Small workshops, schools and home machinists own a drill press or a light mill, but can't place holes accurately or feed work past a cutter. They need a compound cross slide table: a hand-wound accessory that bolts to the machine's own table and moves clamped work along two square axes, with a scale to read each movement.

The user clamps a vice or workpiece, finds an edge, sets the scales to zero and winds to each position. The spindle stays over the middle of the mounting. Chips, cutting oil and vibration are normal, and the user oils and adjusts the table. Either axis must lock for drilling. One person lifts it on and off the machine.

It is a mid-priced product: cost matters, but so do stiffness and a long life. The maker is a machine-accessory firm with saws, lathes, mills, drills, grinders, presses, sheet cutting, welding and a paint line. It buys castings, forgings, mouldings, extrusions, heat treatment, plating and standard parts.

| Need | Target or limit |
|---|---|
| Yearly volume | 2,000 |
| Clamping surface | at least 270 x 125 mm |
| Travel | at least 160 mm long, 95 mm across |
| Height over everything | at most 135 mm |
| Mass | at most 20 kg |
| Work and vice, centred on the top | 500 N |
| Cutting thrust along either axis | 500 N; the slide stays put with the hand off |
| Hand force at that thrust | at most 60 N |
| Winding radius | at least 28 mm |
| Scale division | at most 0.025 mm |
| Backlash when new | at most 0.2 mm |
| Work clamping | M12 studs in 14 mm DIN 508 T-nuts; vice lugs take bolts 60 to 75 mm apart |
| Mounting | two M12 or M16 bolts, 185 to 195 mm apart |

---

**What the cut does to the slides**

The spindle stays over the mounting, so the cut always acts near the middle of the stack, while the weight of the work travels. The worst feed load is a 500 N cut plus the friction of the ways. The work and the moving slides weigh about 620 N, which at a friction of 0.15 gives 93 N. The cut, taken at the table's top, also acts some 65 mm above the lower feed screw and tips the slides against their guides, so I allow 200 N for friction and size each feed for 700 N.

**Two slides in 135 mm of height**

I need a base, a saddle and a table. Box ways with keeper strips would guide them, but lift and side play then need separate adjustment. A 60 degree dovetail with one gib takes up both, so both axes get one, 80 mm wide and 10 mm deep.

The screws decide the height. If each ran wholly beneath its male dovetail, in a channel of 14 mm radius, its axis would lie 24 mm below the way. I put the cross screw in the plane of its way and the long screw 3.5 mm below its own, each in an arched channel cut up into the slide above. That saves 24 and 20.5 mm. The stack is 58 + 38.5 + 27 = 123.5 mm; without the arches it would pass 160 mm.

Each screw turns in the moving slide and its nut stands still below. A bearing on the saddle's end would put the long crank under the table as the table runs over it, so that bearing goes in the table's end wall. The cross bearing goes in an apron that carries the crank out in front.

The table is 305 x 140 mm. Its centre runs from 91.5 mm on one side of the saddle's centre to 88.5 mm on the other, and at both ends it still covers the whole 120 mm gib. The middle of the load then hangs up to 29.5 mm beyond the saddle's way, so the dovetail must hold the table's other end down. The cross slide is less well off: at its outer end only about 88 mm of the base's 132 mm way is engaged, at its inner end the middle of the load stands about 3.5 mm past that way, and at each end three of the four gib screws back the slide.

**A thread that holds and can be read**

Tr16 x 2 has a mean diameter of 15 mm, so its lead angle is atan(2 / 47.1) = 2.4 degrees. It locks itself at any friction above about 0.04. One hundred lines on a 29 mm dial give 0.02 mm a division, 0.9 mm apart. A 4 mm lead would halve the winding, but would need 160 lines only 0.57 mm apart. I accept 90 turns for the full long travel.

At a thread friction of 0.15 the torque is 1.49 mm times the thrust. Plain thrust shoulders would add about 1.2 mm, and 700 N x 2.7 mm / 28 mm is 68 N at the handle, over the limit. Ball thrust bearings add about 0.03 mm and bring it to 38 N. Journal and gib drag should take it to about 45 N.

The bearings sit at the two ends of a steel collar pressed into the slide, with an oil-filled bush between them. The crank nut, at 25 Nm, pulls with about 12.5 kN, which would crush the end play out of small bearings. So it clamps the dial hub against the end of the screw's journal instead, and a selected shim between hub and bearing sets 0.03 mm of play. That joint bears on only about 30 mm², or 420 MPa. Free-cutting steel would yield, so screws and hubs are 42CrMo4 at about 30 HRC.

Outward thrust tries to push the collar out of its bore, and only the press fit resists. I specify s7 in an H7 bore, 0.014 to 0.056 mm tight. I estimate 1.6 kN of grip at the loosest, to be proved by a push test.

The nuts are phosphor bronze, 25 mm long. Over 12.5 turns of 1 mm engagement, 700 N gives 1.2 MPa. Each nut swivels on a round spigot until its screw lines it up, and only then is it tightened.

**The crank against the table top**

The long screw's axis lies 30.5 mm below the top. A 25 mm throw would rise only 1.8 mm above it, but miss the target by 3 mm. With a 28 mm throw the crank's ends sweep 35.2 mm and rise 4.7 mm above the top, so work that overhangs this end must be packed up clear of the crank. The cross handle swings lower too: over a 55 mm base it would pass only about 7 mm above the foot at the inner end of travel. The base is therefore 58 mm high, which gives the handle about 10 mm. That clears the metal but not a finger, so the front of the foot must still be cut back under the handle. The long crank's sweep then tops out at 128.2 mm, still under 135 mm. A counterweight offsets about three quarters of the moment of head and handle, so vibration has less to work on.

**Iron where the clamps pull**

Two T-slots 66 mm apart suit the vice lugs. They are 19 mm deep, which leaves 8 mm of iron below them and 10 mm to the screw channel. DIN 650 asks for 23 mm, which would leave only 4 mm below. A DIN 508 nut still sits 2 mm under the surface.

**Making it**

At 2,000 a year, patterns for three sand castings are worthwhile, and cast iron damps vibration and slides well. The castings want 1.5 degrees of draft, generous fillets and channels that draw from the sand. The foundry stress-relieves them before machining. All three are milled and painted, with their working faces left bare. The slotted table springs when it is clamped for milling, so its ways, flanks and top are ground, and a groove in each dovetail root clears the wheels.

The gibs are mild steel bar, sawn, milled and ground. Screws, collars, hubs, dials, cranks and handles are turned, and all but the screws are plated. The nuts are sawn from bar, turned, threaded and milled. The nameplate is cut from aluminium sheet. I buy bearings, bushes, shims, stop washers, rivets and all standard screws and nuts.

**Putting it together**

Collars go into saddle and table, then bushes and inner thrust bearings. For the long axis, the nut stands loose in the saddle, the screw is wound in, and the table slides on over the journal. Gib, gib screws and lock nuts follow, then outer bearing, shim, hub with dial, crank and crank nut. The crank's set screw is locked next. With the collar wound close to the nut, the nut is tightened from below, and the stop washer closes the screw's far end. The finished saddle then goes onto the base in the same way.

**Check against the brief**

- Clamping surface: met, 299 x 134 mm inside the edge chamfers.
- Travel: met, 180 and 110 mm between nut and end stops.
- Height: met, 128.2 mm at the top of the long crank's sweep.
- Mass: met, about 18 kg.
- Load of 500 N: where it overhangs most it tips the table with 500 N x 29.5 mm = 14.8 Nm, which the dovetail must hold. Its stress, with the cut added, is to be worked out; deflection to be tested.
- Thrust of 500 N: the thread holds it at rest, with friction of about 0.15 where 0.04 is needed; creep under vibration and the collar's grip are to be tested.
- Hand force: about 45 N estimated, to be tested.
- Winding radius: met, 28 mm.
- Scale division: met, 0.02 mm.
- Backlash: met on nominal sizes, 0.10 mm in the thread plus 0.03 mm of end play. The thread's tolerances must be set to fit the 0.07 mm left; to be measured on each axis.
- Work clamping: met for the T-nuts and vice named.
- Mounting: met. The slots are 18 mm, opening to 18.9 mm at the pad, so M12 bolts need 35 mm washers.
- Locking: by tightening a middle gib screw, which takes a key and a spanner. Its hold isn't shown; the torque it needs has to be worked out and tried.
- Volume: suits these processes. Cost: not costed, which must be done before release.

Other points stay open. The solid nuts can't take up wear and must be replaced. There are no wipers or oilers, so the user cleans the ways and oils them with the slides run out. That doesn't assure a long life among chips: wipers must be added, and the wear of ways and nuts tested. The dials carry lines but no figures. The lock nuts' spot faces come within 0.5 mm of the way surface, where the thin skin carries almost nothing.

design.py (build123d, millimetres) builds the pieces and their assembly, and ends with product, the parts list, where each made piece names the folder of its shop programs. Its other words: bodies: what moves as one, the first standing still; joins: how the copies of a body hold; joints: a tree, each at 0 in the pose drawn; holds_by: the pair that keeps a setting, or hand, or load; stops: copies that meet at the end of a range; couples: gears, screws, belts and cables; order: each copy with the way it comes from, and how far; show: about six seconds of the product at work; stands: false if it is held, hung or bolted down; mounted: what a wall, door or bench holds; carries: the load of its use; yearly: how many are made in a year; spec: the ratings, loads, sizes and flows of such a product; tolerances: datums, sizes and fits that matter, by piece.

FILE: design.py
"""Compound cross slide table, 305 x 140: two dovetail slides, each fed by a screw and a balanced crank."""
from math import acos, atan2, cos, floor, hypot, radians, sin, tan

from build123d import *


DRAFT, CAST_R, EDGE, BREAK = 1.5, 3, 0.5, 0.3

# Base: foot and pedestal are one casting
FOOT_D, FOOT_H, EAR_X, EAR_W, EAR_R = 200, 15, 110, 54, 10
PAD_W, PAD_H, PAD_SLOPE = 47, 3, 30
BOLT_SLOT, BOLT_X = 18, 92  # open slots for M16 bolts, or for M12 on 35 mm DIN 6340 washers
SLIDE_W, PEDESTAL_L, BASE_H = 126, 134, 58
HOLLOW_W, HOLLOW_H, BASE_TROUGH_W, BASE_TROUGH = 100, 22, 50, 30
FIXTURE_HOLES = [(x, y) for x in (-12, 12) for y in (-57, 57)]  # in the trough, to bolt the base down for milling

# Saddle; heights from its lower way, in which the cross screw lies
SADDLE_H, APRON_Y, APRON_H, APRON_R, SIDE_R = 38.5, -114, 14.5, 2, 1.5
HOOD_W, HOOD_H, HOOD_SLOPE, HOOD_R = 66, 24.5, 20, 4
SADDLE_BOSS_D, SADDLE_BOSS_L, SADDLE_LUG_D = 37, 7, 44
TROUGH_W, TROUGH, LUG_ROOM, LUG_ROOM_L = 42, 20, 13, 19
PLATE_L, PLATE_W, PLATE_T, PLATE_R, PLATE_Y = 51, 21, 0.5, 2, -99
RIVET_HEAD, RIVET_HEAD_H, RIVET_PITCH = 3.7, 1.3, 44
RIVET_D, RIVET_L, PLATE_HOLE = 2, 5, 2.4

# Table; heights from its way
TABLE_L, TABLE_W, TABLE_H, STEP_W, STEP_H, TABLE_CHAMFER = 305, 140, 27, 125, 8.5, 3
TABLE_AXIS, TABLE_BOSS_D, TABLE_BOSS_L, TABLE_BOSS_R, TABLE_LUG_D = -3.5, 32, 2.5, 2, 37
SLOT_PITCH, SLOT_W, SLOT_LIP, UNDERCUT_W, UNDERCUT_H = 66, 14, 10, 24, 9  # DIN 650 size 14 mouth and undercut; a DIN 508 M12 T-nut stays 2 below the top

# Dovetails, alike on both slides
DOVE_ANGLE, DOVE_W, DOVE_H, DOVE_LAND = 60, 80, 10, 0.5
RELIEF_W, RELIEF_H, RELIEF_SLOPE = 59, 3.5, 25
WAY_PLAY, FLOOR_GAP = 0.04, 1
WHEEL_RUNOUT, WHEEL_ROOM = 0.5, 2.8  # a groove in each root of the table's dovetail clears the grinding wheels
CHANNEL_R = 14  # arched round the screw, it leaves 10 of iron to each T-slot
GIB_L, GIB_T, GIB_GAP, GIB_SEAT_D, GIB_SEAT = 120, 5.5, 0.3, 5.2, 2.5
GIB_SCREW_D, GIB_SCREW_L, GIB_PITCH, GIB_Z, SPOT_D, SPOT_Y = 5, 20, 35, -5.5, 10, 60.5
GIB_XS = [GIB_PITCH * (k - 1.5) for k in range(4)]
FLANK = 1 / tan(radians(DOVE_ANGLE))
GIB_RUN = GIB_T / sin(radians(DOVE_ANGLE))
GIB_TIP = DOVE_W / 2 - GIB_Z * FLANK + GIB_RUN - GIB_SEAT

# Feed drives; z runs outward along the screw from the face of its boss
THREAD_D, LEAD, THREAD_DEPTH, CREST_GAP, ROOT_W, THREAD_ANGLE = 16, 2, 1.25, 0.25, 0.65, 30  # Tr16 x 2
SHOULDER_D, SHOULDER_L, RUNOUT_D, RUNOUT_L = 19.5, 4, 13, 5
JOURNAL_D, SEAT_D, FLAT_X, FLAT_L = 12, 10, 4, 10
SEAT_RELIEF_D, SEAT_RELIEF_L, DEBURR = 9.5, 2, 0.1  # they leave the journal's end flat for the dial hub
TIP_L = 9  # M10
RUN_PLAY, END_PLAY, JOURNAL_PLAY = 0.04, 0.03, 0.05
NUT_L, NUT_W, NUT_TOP, NUT_R, NUT_SEAT, NUT_PAD_D, SPIGOT_D, SPIGOT_L = 25, 22, 11, 10, 13, 26, 14, 10
CAP_D, CAP_L, CAP_HOLE, CAP_BORE, CAP_SEAT = 6, 16, 6.6, 11, 17
STOP_D, STOP_T, STOP_BORE, STOP_SCREW_D, STOP_TAP = 21, 4, 8.4, 8, 15
BUSH_D, BUSH_L, BUSH_PRESS = 15, 20, 0.04
THRUST_D, THRUST_T, RACE_T, RACE_GAP = 21, 5, 1.5, 0.2  # thrust ball bearing F12-21M
COLLAR_L, DIAL_D, DIAL_L, DIAL_GAP = 7, 29, 12, 0.3
SET_SCREW_D, SET_SCREW_L, DIAL_SCREW_Z, DIAL_SCREW_ANGLE = 4, 5, 7.5, -36
COLLAR_SEAT, COLLAR_SHANK, COLLAR_PRESS, NOSE_D, LEAD_IN, WALL, DIAL_BORE = 25, 19, 0.045, 24.5, 1, 22, 19
TICKS, TICK_DEPTH, TICK_SHORT, TICK_FIFTH, TICK_TENTH, TICK_ZERO = 100, 0.2, 2.5, 3.5, 5, 9  # 0.02 a division
HUB_FLANGE_D, HUB_FLANGE_T = 21.5, 2
HUB_RELIEF_D, HUB_RELIEF_L = 12.5, 2.5  # its floor seats on the journal's end
SHIM_D, SHIM_T = 18, 0.5  # picked at assembly: the play clocked without it, less END_PLAY
CRANK_HUB_D, CRANK_HUB_L, CRANK_FLATS, NECK_D = 18, 18, 14, 9.5
HEAD_D, HEAD_FROM, HEAD_TO, THROW = 15, 19.5, 34, 28
WEIGHT_D, WEIGHT_FROM, WEIGHT_TO = 19, 19.5, 34
HANDLE_L, HANDLE_ROOT_D, HANDLE_END_D, HANDLE_SEAT = 37, 7.5, 10.5, 6
HANDLE_NECK, HANDLE_TAPER, HANDLE_TAPER_D = 5, 18, 10.5
SHANK_D, SHANK_L, SHANK_PRESS = 6, 12, 0.025

NUT_BORE = THREAD_D - LEAD
NOSE_Z = -COLLAR_SHANK - THRUST_T
SHOULDER_Z, THREAD_Z = NOSE_Z - END_PLAY, NOSE_Z - SHOULDER_L
THRUST_Z, HUB_Z, DIAL_Z = COLLAR_L - THRUST_T, COLLAR_L + SHIM_T, COLLAR_L + DIAL_GAP
HUB_L = DIAL_Z + DIAL_L + HUB_FLANGE_T - HUB_Z
SEAT_Z = HUB_Z + HUB_RELIEF_L
CRANK_Z = HUB_Z + HUB_L + CRANK_FLATS / 2
TIP_Z = CRANK_Z + CRANK_FLATS / 2

X_TRAVEL, Y_TRAVEL, X_NUT, Y_NUT = 180, 110, -26, -11
X_TURNS, Y_TURNS, X_CRANK, Y_CRANK = 60, 39, 6, -33
X_REACH, Y_REACH = LEAD * (X_TURNS + X_CRANK / 360), LEAD * (Y_TURNS + Y_CRANK / 360)
X_BOSS, Y_BOSS = -TABLE_L / 2 - TABLE_BOSS_L, APRON_Y - SADDLE_BOSS_L
TABLE_X, SADDLE_Y = X_NUT - X_REACH - X_BOSS, Y_NUT - Y_REACH - Y_BOSS
X_IN, Y_IN = (reach + THREAD_Z - NUT_L / 2 for reach in (X_REACH, Y_REACH))

UP = (Align.CENTER, Align.CENTER, Align.MIN)
DOWN = (Align.CENTER, Align.CENTER, Align.MAX)
TO_Y, GIB_LEFT = Rot(0, 0, 90), Rot(0, 0, -90)


def ends(piece):
    """The edges of a turned piece's two end faces."""
    levels = piece.edges().filter_by(GeomType.CIRCLE).group_by(Axis.Z)
    return levels[0] + levels[-1]


def trough(width, bottom, top, length):
    """A cast groove along x, open upward, with drafted sides and round corners."""
    with BuildPart() as groove:
        with BuildSketch(Plane.YZ) as section:
            lean = (top - bottom) * tan(radians(2 * DRAFT))
            Polygon((-width / 2, bottom), (width / 2, bottom), (width / 2 + lean, top), (-width / 2 - lean, top), align=None)
            fillet(section.vertices().group_by(Axis.Y)[0], CAST_R)
        extrude(amount=length / 2, both=True)
    return groove.part


def rails(length, stock=0):
    """The male dovetail along x, below its way at z = 0; with stock, the drafted strips that it is milled from."""
    root = DOVE_W / 2 - WAY_PLAY
    tip = root + (DOVE_H - DOVE_LAND) * FLANK
    flank = [(tip, -DOVE_H), (tip, DOVE_LAND - DOVE_H), (root, 0)]
    if stock:
        flank = [(tip + stock, -DOVE_H - stock), (tip + stock + EDGE, -stock), (TABLE_W, -stock), (TABLE_W, 0)]
    relief = [(RELIEF_W / 2, RELIEF_H - DOVE_H), (RELIEF_W / 2 + (RELIEF_H + stock) * tan(radians(RELIEF_SLOPE)), -DOVE_H - stock)]
    with BuildPart() as male:
        with BuildSketch(Plane.YZ) as section:
            Polygon(*relief, *flank, *[(-y, z) for y, z in (relief + flank)[::-1]], align=None)
            fillet([v for v in section.vertices() if abs(v.X) < RELIEF_W / 2 + EDGE or tip + stock + BREAK < abs(v.X) < SLIDE_W], CAST_R)
        extrude(amount=length / 2, both=True)
    return male.part


def wall_face(face, axis, d):
    """The drafted inside of the end wall behind a boss."""
    return Plane((face + WALL - 2, 0, axis - d / 2), z_dir=(1, 0, -tan(radians(DRAFT))))


def lug(start, face, axis, d):
    """The round end wall behind a boss, along x."""
    with BuildPart() as wall:
        with BuildSketch(Plane.YZ.offset(start)):
            with Locations((0, axis)):
                Circle(d / 2)
        extrude(amount=2 * WALL)
        split(bisect_by=wall_face(face, axis, d), keep=Keep.BOTTOM)
    return wall.part


def channel(face, axis, d):
    """The screw's arched channel along x, open downward and at the far end."""
    side = Vector(CHANNEL_R * cos(radians(DRAFT)), axis + CHANNEL_R * sin(radians(DRAFT)))
    foot = side + (d * tan(radians(DRAFT)), -d)
    with BuildPart() as pocket:
        with BuildSketch(Plane.YZ.offset(face)):
            with BuildLine():
                Polyline(side, foot, (-foot.X, foot.Y), (-side.X, side.Y))
                RadiusArc((-side.X, side.Y), side, CHANNEL_R)
            make_face()
        extrude(amount=TABLE_L + 2 * WALL)
        split(bisect_by=wall_face(face, axis, d))
        fillet(pocket.faces().sort_by(Axis.X)[0].edges().sort_by(Axis.Z)[1:], CAST_R - 1)
    return pocket.part


def way_cut():
    """The female dovetail along x, below its way at z = 0, with room for the gib and the holes of its screws."""
    depth = DOVE_H + FLOOR_GAP
    near, far = -DOVE_W / 2 - GIB_RUN - GIB_GAP, DOVE_W / 2
    with BuildPart() as cut:
        with BuildSketch(Plane.YZ):
            Polygon((near, 0), (near - depth * FLANK, -depth), (far + depth * FLANK, -depth), (far, 0), align=None)
        extrude(amount=PEDESTAL_L, both=True)
        with Locations(Plane.XZ.offset(SPOT_Y)), Locations(*[(x, GIB_Z) for x in GIB_XS]):
            Cylinder(SPOT_D / 2, CAST_R, align=UP)
            Cylinder(GIB_SCREW_D / 2, SPOT_Y + near, align=DOWN)
    return cut.part


def nut_seat():
    """Seat of a feed nut's spigot below z = 0, and the counterbored hole of its screw."""
    with BuildPart() as cut:
        Cylinder(SPIGOT_D / 2, SPIGOT_L + 1, align=DOWN)
        Cone(SPIGOT_D / 2, SPIGOT_D / 2 + BREAK, BREAK, align=DOWN)
        Cylinder(CAP_HOLE / 2, CAP_SEAT, align=DOWN)
        with Locations((0, 0, -CAP_SEAT)):
            Cylinder(CAP_BORE / 2, BASE_H, align=DOWN)
    return cut.part


def hollow():
    """The cored room under the base, with the core's print below z = 0."""
    with BuildPart() as room:
        with BuildSketch():
            RectangleRounded(HOLLOW_W, HOLLOW_W, 4 * CAST_R)
        extrude(amount=HOLLOW_H, taper=2 * DRAFT, both=True)
        fillet(room.edges().group_by(Axis.Z)[-1], 2 * CAST_R)
    return room.part


def base_casting(stock=0):
    """Foot and pedestal as cast, with stock on the faces that are milled."""
    lean = atan2(EAR_W / 2, EAR_X) + acos(FOOT_D / 2 / hypot(EAR_X, EAR_W / 2))
    x, y = FOOT_D / 2 * cos(lean), FOOT_D / 2 * sin(lean)
    with BuildPart() as base:
        with BuildSketch() as outline:
            with BuildLine():
                FilletPolyline((x, -y), (EAR_X, -EAR_W / 2), (EAR_X, EAR_W / 2), (x, y), radius=EAR_R)
                mirror(about=Plane.YZ)
                RadiusArc((-x, y), (x, y), FOOT_D / 2)
                RadiusArc((x, -y), (-x, -y), FOOT_D / 2)
            make_face()
        extrude(amount=FOOT_H, taper=DRAFT)
        with BuildSketch(Plane.XY.offset(FOOT_H)):
            with GridLocations(2 * EAR_X, 0, 2, 1):
                SlotCenterToCenter(2 * (EAR_X - BOLT_X), PAD_W)
        extrude(amount=PAD_H + stock, taper=PAD_SLOPE)
        extrude(outline.sketch, BASE_H, taper=DRAFT, mode=Mode.INTERSECT)
        fillet([e for e in base.edges().filter_by_position(Axis.Z, FOOT_H - 0.1, FOOT_H + 0.1) if abs(e.center().Y) < PAD_W / 2 + 0.1
                and abs(e.center().X) < EAR_X - PAD_H], CAST_R - 1)
        if stock:
            extrude(outline.sketch, -stock, taper=DRAFT)
        with BuildSketch(Plane.XY.offset(FOOT_H)):
            RectangleRounded(SLIDE_W, PEDESTAL_L, CAST_R + 1)
        extrude(amount=BASE_H - FOOT_H + stock, taper=DRAFT)
        fillet(base.edges(Select.LAST).group_by(Axis.Z)[0], CAST_R)
        with BuildSketch():
            with GridLocations(2 * EAR_X, 0, 2, 1):
                SlotCenterToCenter(2 * (EAR_X - BOLT_X), BOLT_SLOT)
        extrude(amount=2 * FOOT_H, taper=-DRAFT, both=True, mode=Mode.SUBTRACT)
        add(TO_Y * trough(BASE_TROUGH_W, BASE_TROUGH, BASE_H + stock, FOOT_D), mode=Mode.SUBTRACT)
        with BuildSketch(Plane.XY.offset(BASE_TROUGH)):
            with Locations((0, Y_NUT)):
                Circle(NUT_PAD_D / 2)
        extrude(amount=BASE_H - NUT_SEAT - BASE_TROUGH + stock, taper=DRAFT)
        fillet(base.edges(Select.LAST).group_by(Axis.Z)[0], CAST_R)
    return base.part


def make_base():
    with BuildPart() as base:
        add(base_casting())
        add(hollow(), mode=Mode.SUBTRACT)
        add(Pos(0, 0, BASE_H) * GIB_LEFT * way_cut(), mode=Mode.SUBTRACT)
        add(Pos(0, Y_NUT, BASE_H - NUT_SEAT) * nut_seat(), mode=Mode.SUBTRACT)
        with Locations(*FIXTURE_HOLES):
            Hole(CAP_HOLE / 2)
    return base.part


def saddle_casting(stock=0):
    """Block, apron, hood and boss as cast, with stock on the ways and the nut's pad."""
    with BuildSketch() as plan:
        with Locations((0, APRON_Y)):
            Rectangle(SLIDE_W, SLIDE_W / 2 - APRON_Y, align=UP[1:])
    with BuildPart() as saddle:
        with BuildSketch(Plane.XZ) as apron:
            Rectangle(SLIDE_W, APRON_H, align=UP[1:])
            with Locations((0, APRON_H)):
                Trapezoid(HOOD_W, HOOD_H - APRON_H, 90 - HOOD_SLOPE, align=UP[1:])
            fillet([v for v in apron.vertices() if abs(v.X) < (HOOD_W + SLIDE_W) / 4], HOOD_R)
        extrude(amount=-APRON_Y)
        add(TO_Y * rails(-2 * APRON_Y, stock))
        add(TO_Y * lug(APRON_Y, Y_BOSS, 0, SADDLE_LUG_D))
        add(extrude(plan.sketch, SADDLE_H, taper=DRAFT, both=True, mode=Mode.PRIVATE), mode=Mode.INTERSECT)
        with BuildSketch():
            Rectangle(SLIDE_W, SLIDE_W)
        extrude(amount=SADDLE_H + stock, taper=DRAFT)
        top = saddle.edges().filter_by_position(Axis.Z, APRON_H - EDGE, HOOD_H + EDGE)
        fillet([e for e in top if abs(e.center().Y + SLIDE_W / 2) < 1 and abs(e.center().X) < SLIDE_W / 2 - 2], CAST_R)
        top = saddle.edges().filter_by_position(Axis.Z, APRON_H - EDGE, HOOD_H + EDGE)
        fillet(top.filter_by_position(Axis.Y, APRON_Y, APRON_Y + 1), APRON_R)
        sides = [e for e in saddle.edges() if abs(e.center().X) > SLIDE_W / 2 - 2]
        fillet([e for e in sides if 1 < e.center().Z < SADDLE_H - 1], SIDE_R)
        with BuildSketch(Plane.XZ.offset(-Y_BOSS)):
            Circle(SADDLE_BOSS_D / 2)
        extrude(amount=-SADDLE_BOSS_L - 2)
        fillet(saddle.edges(Select.LAST).filter_by(GeomType.ELLIPSE), CAST_R)
        add(TO_Y * channel(Y_BOSS, 0, SADDLE_LUG_D), mode=Mode.SUBTRACT)
        add(trough(TROUGH_W, TROUGH, SADDLE_H + stock, 2 * SLIDE_W), mode=Mode.SUBTRACT)
        with BuildPart(mode=Mode.SUBTRACT) as room:
            with BuildSketch(Plane.XY.offset(SADDLE_H)):
                with Locations((-SLIDE_W / 2, 0)):
                    RectangleRounded(2 * LUG_ROOM_L + 2, TROUGH_W - 2, 2 * CAST_R)
            extrude(amount=LUG_ROOM - SADDLE_H, taper=DRAFT)
            fillet(room.edges().group_by(Axis.Z)[0], CAST_R)
        with BuildSketch(Plane.XY.offset(TROUGH)):
            with Locations((X_NUT, 0)):
                Circle(NUT_PAD_D / 2)
        extrude(amount=SADDLE_H + TABLE_AXIS - NUT_SEAT - TROUGH + stock, taper=PAD_SLOPE)
        fillet(saddle.edges(Select.LAST).group_by(Axis.Z)[0], CAST_R - 1)
    return saddle.part


def make_saddle():
    with BuildPart() as saddle:
        add(saddle_casting())
        add(Pos(0, 0, SADDLE_H) * way_cut(), mode=Mode.SUBTRACT)
        add(Pos(X_NUT, 0, SADDLE_H + TABLE_AXIS - NUT_SEAT) * nut_seat(), mode=Mode.SUBTRACT)
        with Locations(Plane.XZ.offset(-Y_BOSS)):
            CounterSinkHole(COLLAR_SEAT / 2, COLLAR_SEAT / 2 + BREAK, WALL + 1, 90)
        with Locations((0, PLATE_Y, HOOD_H)), GridLocations(RIVET_PITCH, 0, 2, 1):
            Hole(RIVET_D / 2, RIVET_L + 1)
    return saddle.part


def make_table():
    with BuildPart() as table:
        with Locations((0, 0, STEP_H)):
            Box(TABLE_L, TABLE_W, TABLE_H - STEP_H, align=UP)
        Box(TABLE_L, STEP_W, STEP_H, align=UP)
        with Locations((0, 0, TABLE_H)), GridLocations(0, SLOT_PITCH, 1, 2):
            Box(TABLE_L, SLOT_W, SLOT_LIP, align=DOWN, mode=Mode.SUBTRACT)
            with Locations((0, 0, -SLOT_LIP)):
                Box(TABLE_L, UNDERCUT_W, UNDERCUT_H, align=DOWN, mode=Mode.SUBTRACT)
        chamfer(table.edges().group_by(Axis.Z)[-1], TABLE_CHAMFER)
        add(rails(TABLE_L))
        with GridLocations(0, DOVE_W - 2 * WHEEL_RUNOUT + DOVE_H, 1, 2):
            Box(TABLE_L, DOVE_H, WHEEL_ROOM, align=DOWN, mode=Mode.SUBTRACT)
        add(lug(-TABLE_L / 2, X_BOSS, TABLE_AXIS, TABLE_LUG_D))
        with BuildSketch(Plane.YZ.offset(X_BOSS)):
            with Locations((0, TABLE_AXIS)):
                Circle(TABLE_BOSS_D / 2)
        extrude(amount=TABLE_BOSS_L)
        fillet(table.edges(Select.LAST).filter_by(GeomType.CIRCLE).sort_by(Axis.X)[-1], TABLE_BOSS_R)
        add(channel(X_BOSS, TABLE_AXIS, TABLE_LUG_D), mode=Mode.SUBTRACT)
        with Locations(Plane((X_BOSS, 0, TABLE_AXIS), z_dir=(-1, 0, 0))):
            CounterSinkHole(COLLAR_SEAT / 2, COLLAR_SEAT / 2 + BREAK, WALL + 1, 90)
    return table.part


def make_gib():
    """In its place below the way at z = 0. Four screws, each locked by a nut, stand in its seats and set the slide's play."""
    top, bottom = -GIB_GAP, GIB_GAP - DOVE_H - FLOOR_GAP
    face = [(z * FLANK - DOVE_W / 2, z) for z in (bottom, top)]
    with BuildPart() as gib:
        with BuildSketch(Plane.YZ):
            Polygon(*face, *[(y - GIB_RUN, z) for y, z in face[::-1]], align=None)
        extrude(amount=GIB_L / 2, both=True)
        with Locations(Plane.XZ.offset(GIB_TIP)), Locations(*[(x, GIB_Z) for x in GIB_XS]):
            Cylinder(GIB_SEAT_D / 2, GIB_T, align=UP, mode=Mode.SUBTRACT)
    return gib.part


def thread_groove(root, mouth):
    """One turn of the trapezoidal groove, right-handed, from z = 0 on the +x side."""
    wide = ROOT_W + 2 * abs(mouth - root) * tan(radians(THREAD_ANGLE / 2))
    with BuildPart() as groove:
        with BuildSketch(Plane.XZ):
            Polygon((root, -ROOT_W / 2), (mouth, -wide / 2), (mouth, wide / 2), (root, ROOT_W / 2), align=None)
        with BuildLine():
            Helix(LEAD, LEAD, root)
        sweep(is_frenet=True)
    return groove.part


def screw_end(travel):
    return THREAD_Z - travel - NUT_L


def feed_screw(travel):
    """The nut runs between the shoulder and the stop washer on the far end. The dial hub is clamped on the journal's end."""
    end, runout = screw_end(travel), THREAD_Z - RUNOUT_L
    steps = [(RUNOUT_D, runout, THREAD_Z), (SHOULDER_D, THREAD_Z, SHOULDER_Z), (JOURNAL_D - JOURNAL_PLAY, SHOULDER_Z, SEAT_Z),
             (SEAT_RELIEF_D, SEAT_Z, SEAT_Z + SEAT_RELIEF_L), (SEAT_D - RUN_PLAY, SEAT_Z + SEAT_RELIEF_L, TIP_Z + TIP_L)]
    with BuildPart() as screw:
        with Locations((0, 0, end)):
            Cylinder(THREAD_D / 2, runout - end, align=UP)
        chamfer(screw.edges().sort_by(Axis.Z)[0], (THREAD_D - RUNOUT_D) / 2)
        groove = thread_groove(THREAD_D / 2 - THREAD_DEPTH, THREAD_D / 2 + CREST_GAP)
        with Locations(*[(0, 0, k * LEAD) for k in range(floor(end / LEAD) - 1, floor(runout / LEAD) + 1)]):
            add(groove, mode=Mode.SUBTRACT)
        for d, start, stop in steps:
            with Locations((0, 0, start)):
                Cylinder(d / 2, stop - start, align=UP)
        chamfer(screw.edges().group_by(Axis.Z)[-1], 1)
        chamfer(screw.edges().filter_by_position(Axis.Z, SEAT_Z - EDGE, SEAT_Z + EDGE).sort_by(SortBy.LENGTH)[-1], DEBURR)
        with Locations((FLAT_X, 0, CRANK_Z)):
            Box(SEAT_D, SEAT_D, FLAT_L, align=(Align.MIN, Align.CENTER, Align.CENTER), mode=Mode.SUBTRACT)
        with Locations(Plane((0, 0, end), z_dir=(0, 0, -1))):
            CounterSinkHole(STOP_SCREW_D / 2, STOP_SCREW_D / 2 + EDGE, STOP_TAP, 60)
    return screw.part


def make_long_screw():
    return feed_screw(X_TRAVEL)


def make_cross_screw():
    return feed_screw(Y_TRAVEL)

def make_feed_nut():
    """Thread along z, spigot toward -y. It swivels on the spigot into line with the feed screw before its own screw is tightened."""
    with BuildPart() as nut:
        with Locations((0, (NUT_TOP - NUT_SEAT) / 2)):
            Box(NUT_W, NUT_TOP + NUT_SEAT, NUT_L)
        fillet(nut.edges().filter_by(Axis.Z).group_by(Axis.Y)[-1], NUT_R)
        with Locations(Plane.XZ.offset(NUT_SEAT)):
            Cylinder((SPIGOT_D - RUN_PLAY) / 2, SPIGOT_L, align=UP)
        chamfer(nut.edges().sort_by(Axis.Y)[0], EDGE)
        with Locations(Plane.XZ.offset(NUT_SEAT + SPIGOT_L)):
            Hole(CAP_D / 2, SPIGOT_L + 1)
        Hole(NUT_BORE / 2)
        chamfer(nut.edges(Select.LAST).filter_by(GeomType.CIRCLE), (THREAD_D - NUT_BORE) / 2)
        groove = thread_groove(THREAD_D / 2 + CREST_GAP, NUT_BORE / 2 - CREST_GAP)
        turns = NUT_L // (2 * LEAD) + 1
        with Locations(*[(0, 0, (k - 0.5) * LEAD) for k in range(-turns, turns + 1)]):
            add(groove, mode=Mode.SUBTRACT)
    return nut.part


def tick(length):
    """An engraved line on the dial's diameter, on the +y side, from z = 0."""
    with BuildPart() as line:
        with BuildSketch():
            with Locations((0, DIAL_D / 2)):
                RegularPolygon(TICK_DEPTH, 4)
        extrude(amount=length)
    return line.part


def make_collar():
    """Pressed into the boss. It houses the bush and a thrust bearing at each end, and bears the index line."""
    shank = (COLLAR_SEAT + COLLAR_PRESS) / 2
    with BuildPart() as collar:
        Cylinder(DIAL_D / 2, COLLAR_L, align=UP)
        Cylinder(NOSE_D / 2, -NOSE_Z, align=DOWN)
        Cylinder(shank, COLLAR_SHANK - LEAD_IN, align=DOWN)
        with Locations((0, 0, -COLLAR_SHANK)):
            Cone(NOSE_D / 2, shank, LEAD_IN, align=UP)
        with Locations(Plane.XY.offset(COLLAR_L), Plane.YX.offset(-NOSE_Z)):
            CounterBoreHole(BUSH_D / 2, THRUST_D / 2, THRUST_T)
        chamfer(ends(collar) + collar.edges().filter_by(GeomType.CIRCLE).group_by(SortBy.RADIUS)[0], BREAK)
        add(tick(COLLAR_L), mode=Mode.SUBTRACT)
    return collar.part


def make_dial_hub():
    """Carries the dial. The crank nut clamps it on the journal's end, clear of the bearings; a shim behind it sets the end play."""
    with BuildPart() as hub:
        Cylinder((DIAL_BORE - RUN_PLAY) / 2, HUB_L, align=UP)
        with Locations((0, 0, HUB_L)):
            Cylinder(HUB_FLANGE_D / 2, HUB_FLANGE_T, align=DOWN)
        with Locations(Plane.YX):
            CounterBoreHole(SEAT_D / 2, HUB_RELIEF_D / 2, HUB_RELIEF_L)
        chamfer(ends(hub), BREAK)
    return hub.part


def tick_length(k):
    return TICK_ZERO if k == 0 else TICK_TENTH if k % 10 == 0 else TICK_FIFTH if k % 5 == 0 else TICK_SHORT


def make_dial():
    """Turns on its hub to be zeroed; a set screw clamps it."""
    with BuildPart() as dial:
        Cylinder(DIAL_D / 2, DIAL_L, align=UP)
        Hole(DIAL_BORE / 2)
        chamfer(ends(dial), BREAK)
        with Locations(Plane((DIAL_D / 2, 0, DIAL_SCREW_Z), z_dir=(1, 0, 0))):
            Hole(SET_SCREW_D / 2, DIAL_D / 2)
        add([Rot(0, 0, 360 * k / TICKS) * tick(tick_length(k)) for k in range(TICKS)], mode=Mode.SUBTRACT)
    return dial.part


def make_crank():
    """One turned bar along y: counterweight, hub and handle head, cross-drilled for screw and handle."""
    drums = [(WEIGHT_D, -WEIGHT_TO, -WEIGHT_FROM), (CRANK_HUB_D, -CRANK_HUB_L / 2, CRANK_HUB_L / 2), (HEAD_D, HEAD_FROM, HEAD_TO)]
    with BuildPart() as crank:
        with BuildSketch() as half:
            for d, start, stop in drums:
                with Locations((0, start)):
                    Rectangle(d / 2, stop - start, align=(Align.MIN, Align.MIN))
            chamfer([v for v in half.vertices() if v.X > 1], EDGE)
            with Locations((0, -WEIGHT_FROM)):
                Rectangle(NECK_D / 2, WEIGHT_FROM + HEAD_FROM, align=(Align.MIN, Align.MIN))
        revolve(axis=Axis.Y)
        with Locations(Plane.XY.offset(CRANK_FLATS / 2), Plane.YX.offset(CRANK_FLATS / 2)):
            Box(CRANK_HUB_D + 2, CRANK_HUB_D + 2, NECK_D, align=UP, mode=Mode.SUBTRACT)
        Hole(SEAT_D / 2)
        with Locations(Plane.YZ.offset(CRANK_HUB_D / 2)):
            Hole(SET_SCREW_D / 2, CRANK_HUB_D / 2)
        with Locations((0, THROW, HANDLE_SEAT)):
            Cylinder(NECK_D / 2, HEAD_D, align=UP, mode=Mode.SUBTRACT)
            CounterSinkHole(SHANK_D / 2, SHANK_D / 2 + BREAK, HEAD_D, 90)
    return crank.part


def handle_belly():
    """The arc that runs on from the handle's taper to its end, as (radius, length)."""
    taper = Vector((HANDLE_TAPER_D - HANDLE_ROOT_D) / 2, HANDLE_TAPER - HANDLE_NECK)
    return Edge.make_tangent_arc((HANDLE_TAPER_D / 2, HANDLE_TAPER), taper, (HANDLE_END_D / 2, HANDLE_L - EDGE))


def make_handle():
    # The shank has a straight knurl that bites into the crank; its ridges are left off
    shank, root, end = (SHANK_D + SHANK_PRESS) / 2, HANDLE_ROOT_D / 2, HANDLE_END_D / 2
    with BuildPart() as handle:
        with BuildSketch(Plane.XZ):
            with BuildLine():
                Polyline((end, HANDLE_L - EDGE), (end - EDGE, HANDLE_L), (0, HANDLE_L), (0, -SHANK_L), (shank - EDGE / 2, -SHANK_L),
                         (shank, 1 - SHANK_L), (shank, 0), (root, 0), (root, HANDLE_NECK), (HANDLE_TAPER_D / 2, HANDLE_TAPER))
                add(handle_belly())
            make_face()
        revolve(axis=Axis.Z)
    return handle.part


def make_nameplate():
    with BuildPart() as plate:
        with BuildSketch():
            RectangleRounded(PLATE_L, PLATE_W, PLATE_R)
            with GridLocations(RIVET_PITCH, 0, 2, 1):
                Circle(PLATE_HOLE / 2, mode=Mode.SUBTRACT)
        extrude(amount=PLATE_T)
    return plate.part


def set_screw(d, length, tip):
    """ISO 4026, from its top face downward."""
    with BuildPart() as screw:
        Cylinder(d / 2, length, align=DOWN)
        chamfer(screw.edges().sort_by(Axis.Z)[0], (d - tip) / 2)
        with BuildSketch():
            RegularPolygon(d / 4, 6, major_radius=False)
        extrude(amount=-0.4 * d, mode=Mode.SUBTRACT)
    return screw.part


def hex_nut(d, flats, height):
    """ISO 4032, standing on z = 0."""
    with BuildPart() as nut:
        Cylinder(flats * 0.58, height, align=UP)
        chamfer(nut.edges().filter_by(GeomType.CIRCLE), flats * 0.08)
        with BuildSketch():
            RegularPolygon(flats / 2, 6, major_radius=False)
            Circle(d / 2, mode=Mode.SUBTRACT)
        extrude(amount=height, mode=Mode.INTERSECT)
    return nut.part


def cap_screw(d, head, key):
    """ISO 4762, with its head on z = 0."""
    with BuildPart() as screw:
        Cylinder(d / 2, CAP_L, align=DOWN)
        Cylinder(head / 2, d, align=UP)
        with BuildSketch(Plane.XY.offset(d)):
            RegularPolygon(key / 2, 6, major_radius=False)
        extrude(amount=-0.55 * d, mode=Mode.SUBTRACT)
    return screw.part


def ring(bore, d, length):
    """A washer, a shim, a bush or one half of a thrust bearing, standing on z = 0."""
    with BuildPart() as piece:
        Cylinder(d / 2, length, align=UP)
        Hole(bore / 2)
    return piece.part


def make_rivet():
    # ISO 8746 grooved pin; the three ridges that bite into the hole are left off
    with BuildPart() as rivet:
        Cylinder(RIVET_HEAD / 2, RIVET_HEAD_H, align=UP)
        fillet(rivet.edges().sort_by(Axis.Z)[-1], RIVET_HEAD_H - 0.1)
        Cylinder(RIVET_D / 2, RIVET_L, align=DOWN)
    return rivet.part


saddle_at = Pos(0, SADDLE_Y, BASE_H)
table_at = saddle_at * Pos(TABLE_X, 0, SADDLE_H)
ways = [saddle_at * Pos(0, 0, SADDLE_H), Pos(0, 0, BASE_H) * GIB_LEFT]
bosses = [table_at * Pos(X_BOSS, 0, TABLE_AXIS) * GIB_LEFT * Rot(90, 0, 0), saddle_at * Pos(0, Y_BOSS, 0) * Rot(90, 0, 0)]
nuts = [boss * Pos(0, 0, -reach) for boss, reach in zip(bosses, (X_REACH, Y_REACH))]
screws = [boss * Rot(0, 0, angle) for boss, angle in zip(bosses, (X_CRANK, Y_CRANK))]
thrust_seats = [boss * seat for boss in bosses for seat in (Pos(0, 0, -COLLAR_SHANK) * Rot(180, 0, 0), Pos(0, 0, THRUST_Z))]
tails = [screw * Pos(0, 0, screw_end(travel)) * Rot(180, 0, 0) for screw, travel in zip(screws, (X_TRAVEL, Y_TRAVEL))]
dials = [screw * Pos(0, 0, DIAL_Z) * Rot(0, 0, DIAL_SCREW_ANGLE) for screw in screws]
gib_holes = [way * Pos(x, 0, GIB_Z) * Rot(90, 0, 0) for way in ways for x in GIB_XS]
plate_at = saddle_at * Pos(0, PLATE_Y, HOOD_H)

if __name__ == "__main__":
    gib, feed_nut, collar, dial_hub, dial = make_gib(), make_feed_nut(), make_collar(), make_dial_hub(), make_dial()
    crank, handle, rivet = make_crank(), make_handle(), make_rivet()
    nut_screw, stop_screw = cap_screw(CAP_D, 10, 5), cap_screw(STOP_SCREW_D, 13, 6)
    stop_washer, bush = ring(STOP_BORE, STOP_D, STOP_T), ring(JOURNAL_D, BUSH_D + BUSH_PRESS, BUSH_L)
    thrust_bearing, thrust_race = ring(JOURNAL_D + RACE_GAP, THRUST_D, THRUST_T - RACE_T), ring(JOURNAL_D, THRUST_D - RACE_GAP, RACE_T)
    gib_screw, lock_nut, crank_nut = set_screw(GIB_SCREW_D, GIB_SCREW_L, 3.5), hex_nut(GIB_SCREW_D, 8, 4.7), hex_nut(SEAT_D, 16, 8.4)
    short_screw, shim = set_screw(SET_SCREW_D, SET_SCREW_L, 2.5), ring(JOURNAL_D, SHIM_D, SHIM_T)
    assembly = Compound(children=[
        Location() * make_base(),  # Base-1
        saddle_at * make_saddle(),  # Saddle-1
        table_at * make_table(),  # Table-1
        *[way * gib for way in ways],  # Gib
        *[hole * Pos(0, 0, GIB_TIP + GIB_SCREW_L) * gib_screw for hole in gib_holes],  # Gib screw
        *[hole * Pos(0, 0, SPOT_Y) * lock_nut for hole in gib_holes],  # Lock nut
        *[nut * feed_nut for nut in nuts],  # Feed nut
        *[nut * Rot(90, 0, 0) * Pos(0, 0, NUT_SEAT + CAP_SEAT) * nut_screw for nut in nuts],  # Nut screw
        screws[0] * make_long_screw(),  # Long screw-1
        screws[1] * make_cross_screw(),  # Cross screw-1
        *[tail * stop_washer for tail in tails],  # Stop washer
        *[tail * Pos(0, 0, STOP_T) * stop_screw for tail in tails],  # Stop screw
        *[boss * collar for boss in bosses],  # Collar
        *[boss * Pos(0, 0, (THRUST_Z - COLLAR_SHANK - BUSH_L) / 2) * bush for boss in bosses],  # Bush
        *[seat * thrust_bearing for seat in thrust_seats],  # Thrust bearing
        *[seat * Pos(0, 0, THRUST_T - RACE_T) * thrust_race for seat in thrust_seats],  # Thrust race
        *[screw * Pos(0, 0, COLLAR_L) * shim for screw in screws],  # Shim
        *[screw * Pos(0, 0, HUB_Z) * dial_hub for screw in screws],  # Dial hub
        *[place * dial for place in dials],  # Dial
        *[place * Pos((DIAL_BORE - RUN_PLAY) / 2 + SET_SCREW_L, 0, DIAL_SCREW_Z) * Rot(0, 90, 0) * short_screw for place in dials],  # Dial screw
        *[screw * Pos(0, 0, CRANK_Z) * crank for screw in screws],  # Crank
        *[screw * Pos(FLAT_X + SET_SCREW_L, 0, CRANK_Z) * Rot(0, 90, 0) * short_screw for screw in screws],  # Crank screw
        *[screw * Pos(0, THROW, CRANK_Z + HANDLE_SEAT) * handle for screw in screws],  # Handle
        *[screw * Pos(0, 0, TIP_Z) * crank_nut for screw in screws],  # Crank nut
        plate_at * make_nameplate(),  # Nameplate-1
        *[plate_at * Pos(side * RIVET_PITCH / 2, 0, PLATE_T) * rivet for side in (-1, 1)],  # Rivet
    ])


def copies(piece, first, last):
    return [f"{piece}-{n}" for n in range(first, last + 1)]


def gib_set(n):
    return [f"Gib-{n}", *copies("Gib screw", 4 * n - 3, 4 * n), *copies("Lock nut", 4 * n - 3, 4 * n), f"Feed nut-{n}", f"Nut screw-{n}"]


def bearing(n):
    return [f"Collar-{n}", f"Bush-{n}", *copies("Thrust bearing", 2 * n - 1, 2 * n)]


def turning(n):
    pieces = ("Stop washer", "Stop screw", "Shim", "Dial hub", "Crank", "Crank screw", "Handle", "Crank nut")
    return [f"{piece}-{n}" for piece in pieces] + copies("Thrust race", 2 * n - 1, 2 * n)


def thrust(n):
    return [f"Thrust bearing-{n}", f"Thrust race-{n}"]


def put(copy, way, travel=60, **more):
    return {"put": copy if isinstance(copy, list) else [copy], "from": list(way), "travel": travel, **more}


def fit_slide(n, screw, slide, gib_side):
    """Steps that fit one axis; slide builds what rides on it. The feed nut is screwed down only when the feed screw has lined it up."""
    out = Plane(bosses[n - 1]).z_dir
    return [
        put(f"Feed nut-{n}", ABOVE), put(screw, out, TABLE_L, lead=LEAD, at=list(bosses[n - 1].position)),
        {"group": f"slide {n}", "steps": slide}, put(f"@slide {n}", out, TABLE_L + SLIDE_W),
        put(f"Gib-{n}", -out, TABLE_L),
        put(copies("Gib screw", 4 * n - 3, 4 * n), gib_side), put(copies("Lock nut", 4 * n - 3, 4 * n), gib_side),
        put(thrust(2 * n), out), put(f"Shim-{n}", out),
        {"group": f"dial {n}", "steps": [{"put": [f"Dial hub-{n}"]}, put(f"Dial-{n}", -out), put(f"Dial screw-{n}", Plane(dials[n - 1]).x_dir)]},
        put(f"@dial {n}", out),
        {"group": f"crank {n}", "steps": [{"put": [f"Crank-{n}"]}, put(f"Handle-{n}", out)]},
        put(f"@crank {n}", out), put(f"Crank nut-{n}", out), put(f"Crank screw-{n}", Plane(screws[n - 1]).x_dir, 20),
        put(f"Nut screw-{n}", BELOW), put(f"Stop washer-{n}", -out, 100), put(f"Stop screw-{n}", -out, 100),
    ]


def fit_collar(n, casting):
    out = Plane(bosses[n - 1]).z_dir
    return [{"put": [casting]}, put(f"Collar-{n}", out), put(f"Bush-{n}", out), put(thrust(2 * n - 1), -out, TABLE_L)]


ABOVE, BELOW, TURN = (0, 0, 1), (0, 0, -1), 360 / LEAD
X_RANGE, Y_RANGE = [X_IN - X_TRAVEL, X_IN], [Y_IN - Y_TRAVEL, Y_IN]
IRON, STEEL, PAINT = "cast iron", "free-cutting steel 11SMnPb30", "#8b7f8e paint"
ALLOY = "alloy steel 42CrMo4"  # as sold, about 30 HRC: the narrow seat between screw and dial hub bears the crank nut's whole force
THRUST = {"bought": "thrust ball bearing F12-21M, 12 x 21 x 5, greased", "material": "steel", "finish": "steel"}
product = {
    "name": "Compound cross slide table",
    "yearly": 2000,
    "pieces": {
        # They are painted alike; their ways and the table's ground top stay bare
        "Base": {"folder": "base", "material": IRON, "finish": PAINT},
        "Saddle": {"folder": "saddle", "material": IRON, "finish": PAINT},
        "Table": {"folder": "table", "material": IRON, "finish": "#b0a9b8 paint"},
        "Gib": {"folder": "gib", "material": "mild steel S235", "finish": "steel"},
        "Long screw": {"folder": "long_screw", "material": ALLOY, "finish": "steel"},
        "Cross screw": {"folder": "cross_screw", "material": ALLOY, "finish": "steel"},
        "Feed nut": {"folder": "feed_nut", "material": "phosphor bronze", "finish": "bronze"},
        "Collar": {"folder": "collar", "material": STEEL, "finish": "chrome"},
        "Dial hub": {"folder": "dial_hub", "material": ALLOY, "finish": "chrome"},
        "Dial": {"folder": "dial", "material": STEEL, "finish": "chrome"},
        "Crank": {"folder": "crank", "material": STEEL, "finish": "chrome"},
        "Handle": {"folder": "handle", "material": STEEL, "finish": "chrome"},
        "Nameplate": {"folder": "nameplate", "material": "aluminium 5052-H32", "finish": "black paint"},
        "Gib screw": {"bought": "ISO4026 M5x20", "finish": "blackened steel"},
        "Lock nut": {"bought": "ISO4032 M5", "finish": "blackened steel"},
        "Dial screw": {"bought": "ISO4026 M4x5", "finish": "blackened steel"},
        # The next three screws are set with threadlocker, which is not listed as a join
        "Nut screw": {"bought": "ISO4762 M6x16", "finish": "blackened steel"},
        "Stop screw": {"bought": "ISO4762 M8x16", "finish": "blackened steel"},
        "Crank screw": {"bought": "ISO4026 M4x5", "finish": "blackened steel"},
        "Crank nut": {"bought": "ISO4032 M10", "finish": "zinc steel"},  # tightened to 25 Nm
        "Stop washer": {"bought": "thick washer DIN 7349 8.4 x 21 x 4", "material": "steel", "finish": "zinc steel"},
        "Shim": {"bought": "pack of precision shim rings 12 x 18 x 0.5, in steps of 0.02", "material": "steel", "finish": "steel"},
        "Bush": {"bought": "oil-filled sintered bronze bush 12 x 15 x 20", "material": "sintered bronze", "finish": "bronze"},
        "Thrust bearing": THRUST,  # housing race and balls
        "Thrust race": THRUST,  # shaft race
        "Rivet": {"bought": "round-head grooved pin ISO 8746 2 x 5", "material": "steel", "finish": "zinc steel"},
    },
    "bodies": {
        "base": ["Base-1", *gib_set(2)],
        "saddle": ["Saddle-1", *gib_set(1), *bearing(2), "Nameplate-1", "Rivet-1", "Rivet-2"],
        "table": ["Table-1", *bearing(1)],
        "long drive": ["Long screw-1", *turning(1)],
        "cross drive": ["Cross screw-1", *turning(2)],
        "long dial": ["Dial-1", "Dial screw-1"],
        "cross dial": ["Dial-2", "Dial screw-2"],
    },
    "joins": [
        ["Collar-1", "Table-1", "press"], ["Collar-2", "Saddle-1", "press"],
        *[[f"Bush-{n}", f"Collar-{n}", "press"] for n in (1, 2)],
        *[[f"Handle-{n}", f"Crank-{n}", "press"] for n in (1, 2)],
        *[[f"Rivet-{n}", "Saddle-1", "press"] for n in (1, 2)],
    ],
    "joints": [
        # Each gib is drawn as set; its screws move it to take up wear or to lock the slide, which has no joint here
        {"name": "cross slide", "type": "slide", "on": "base", "moves": "saddle", "at": list(saddle_at.position), "axis": [0, 1, 0], "range": Y_RANGE},
        {"name": "long slide", "type": "slide", "on": "saddle", "moves": "table", "at": list(table_at.position), "axis": [1, 0, 0], "range": X_RANGE},
        {"name": "cross crank", "type": "hinge", "on": "saddle", "moves": "cross drive", "at": list(bosses[1].position), "axis": [0, 1, 0],
         "range": [y * TURN for y in Y_RANGE]},
        {"name": "long crank", "type": "hinge", "on": "table", "moves": "long drive", "at": list(bosses[0].position), "axis": [1, 0, 0],
         "range": [x * TURN for x in X_RANGE]},
        {"name": "cross zero", "type": "hinge", "on": "cross drive", "moves": "cross dial", "at": list(bosses[1].position), "axis": [0, 1, 0],
         "holds_by": ["Dial screw-2", "Dial hub-2"]},
        {"name": "long zero", "type": "hinge", "on": "long drive", "moves": "long dial", "at": list(bosses[0].position), "axis": [1, 0, 0],
         "holds_by": ["Dial screw-1", "Dial hub-1"]},
    ],
    "couples": [
        {"follows": "cross slide", "drive": "cross crank", "ratio": 1 / TURN, "between": ["Feed nut-2", "Cross screw-1"]},
        {"follows": "long slide", "drive": "long crank", "ratio": 1 / TURN, "between": ["Feed nut-1", "Long screw-1"]},
    ],
    "stops": [
        {"joint": "cross crank", "at": Y_RANGE[0] * TURN, "between": ["Stop washer-2", "Feed nut-2"]},
        {"joint": "cross crank", "at": Y_RANGE[1] * TURN, "between": ["Cross screw-1", "Feed nut-2"]},
        {"joint": "long crank", "at": X_RANGE[0] * TURN, "between": ["Stop washer-1", "Feed nut-1"]},
        {"joint": "long crank", "at": X_RANGE[1] * TURN, "between": ["Long screw-1", "Feed nut-1"]},
    ],
    "order": [
        {"put": ["Base-1"]},
        *fit_slide(2, "Cross screw-1", [
            *fit_collar(2, "Saddle-1"), put("Nameplate-1", ABOVE), put(["Rivet-1", "Rivet-2"], ABOVE),
            *fit_slide(1, "Long screw-1", fit_collar(1, "Table-1"), (0, -1, 0)),
        ], (-1, 0, 0)),
    ],
    "show": [
        {"move": {"long crank": 50 * TURN}, "seconds": 1.5},
        {"move": {"cross crank": -40 * TURN}, "seconds": 1.5},
        {"move": {"long crank": -50 * TURN}, "seconds": 2},
        {"move": {"long crank": 0, "cross crank": 0}, "seconds": 1.5},
    ],
    # The collar's shank is drawn at the middle of 25 s7, for its H7 seat: this fit alone holds the outward feed thrust
    "tolerances": {"Collar": {"features": [{"at": [(COLLAR_SEAT + COLLAR_PRESS) / 2, 0, -COLLAR_SHANK / 2], "size": "js7", "ra": 0.8}]}},
    "carries": [{"on": ["Table-1"], "newtons": 500}],
    "stands": False,
    "mounted": ["Base-1"],
    "spec": {
        "work": [{"drive": "long crank", "by": "hand", "out": "long slide", "travel": X_TRAVEL, "newtons": 500},
                 {"drive": "cross crank", "by": "hand", "out": "cross slide", "travel": Y_TRAVEL, "newtons": 500}],
        "loads": [{"on": "Table-1", "newtons": 500, "way": [1, 0, 0]}, {"on": "Table-1", "newtons": 500, "way": [0, 1, 0]}],
        "size": [None, None, BASE_H + SADDLE_H + TABLE_H],
        "grams": 18100,
    },
}
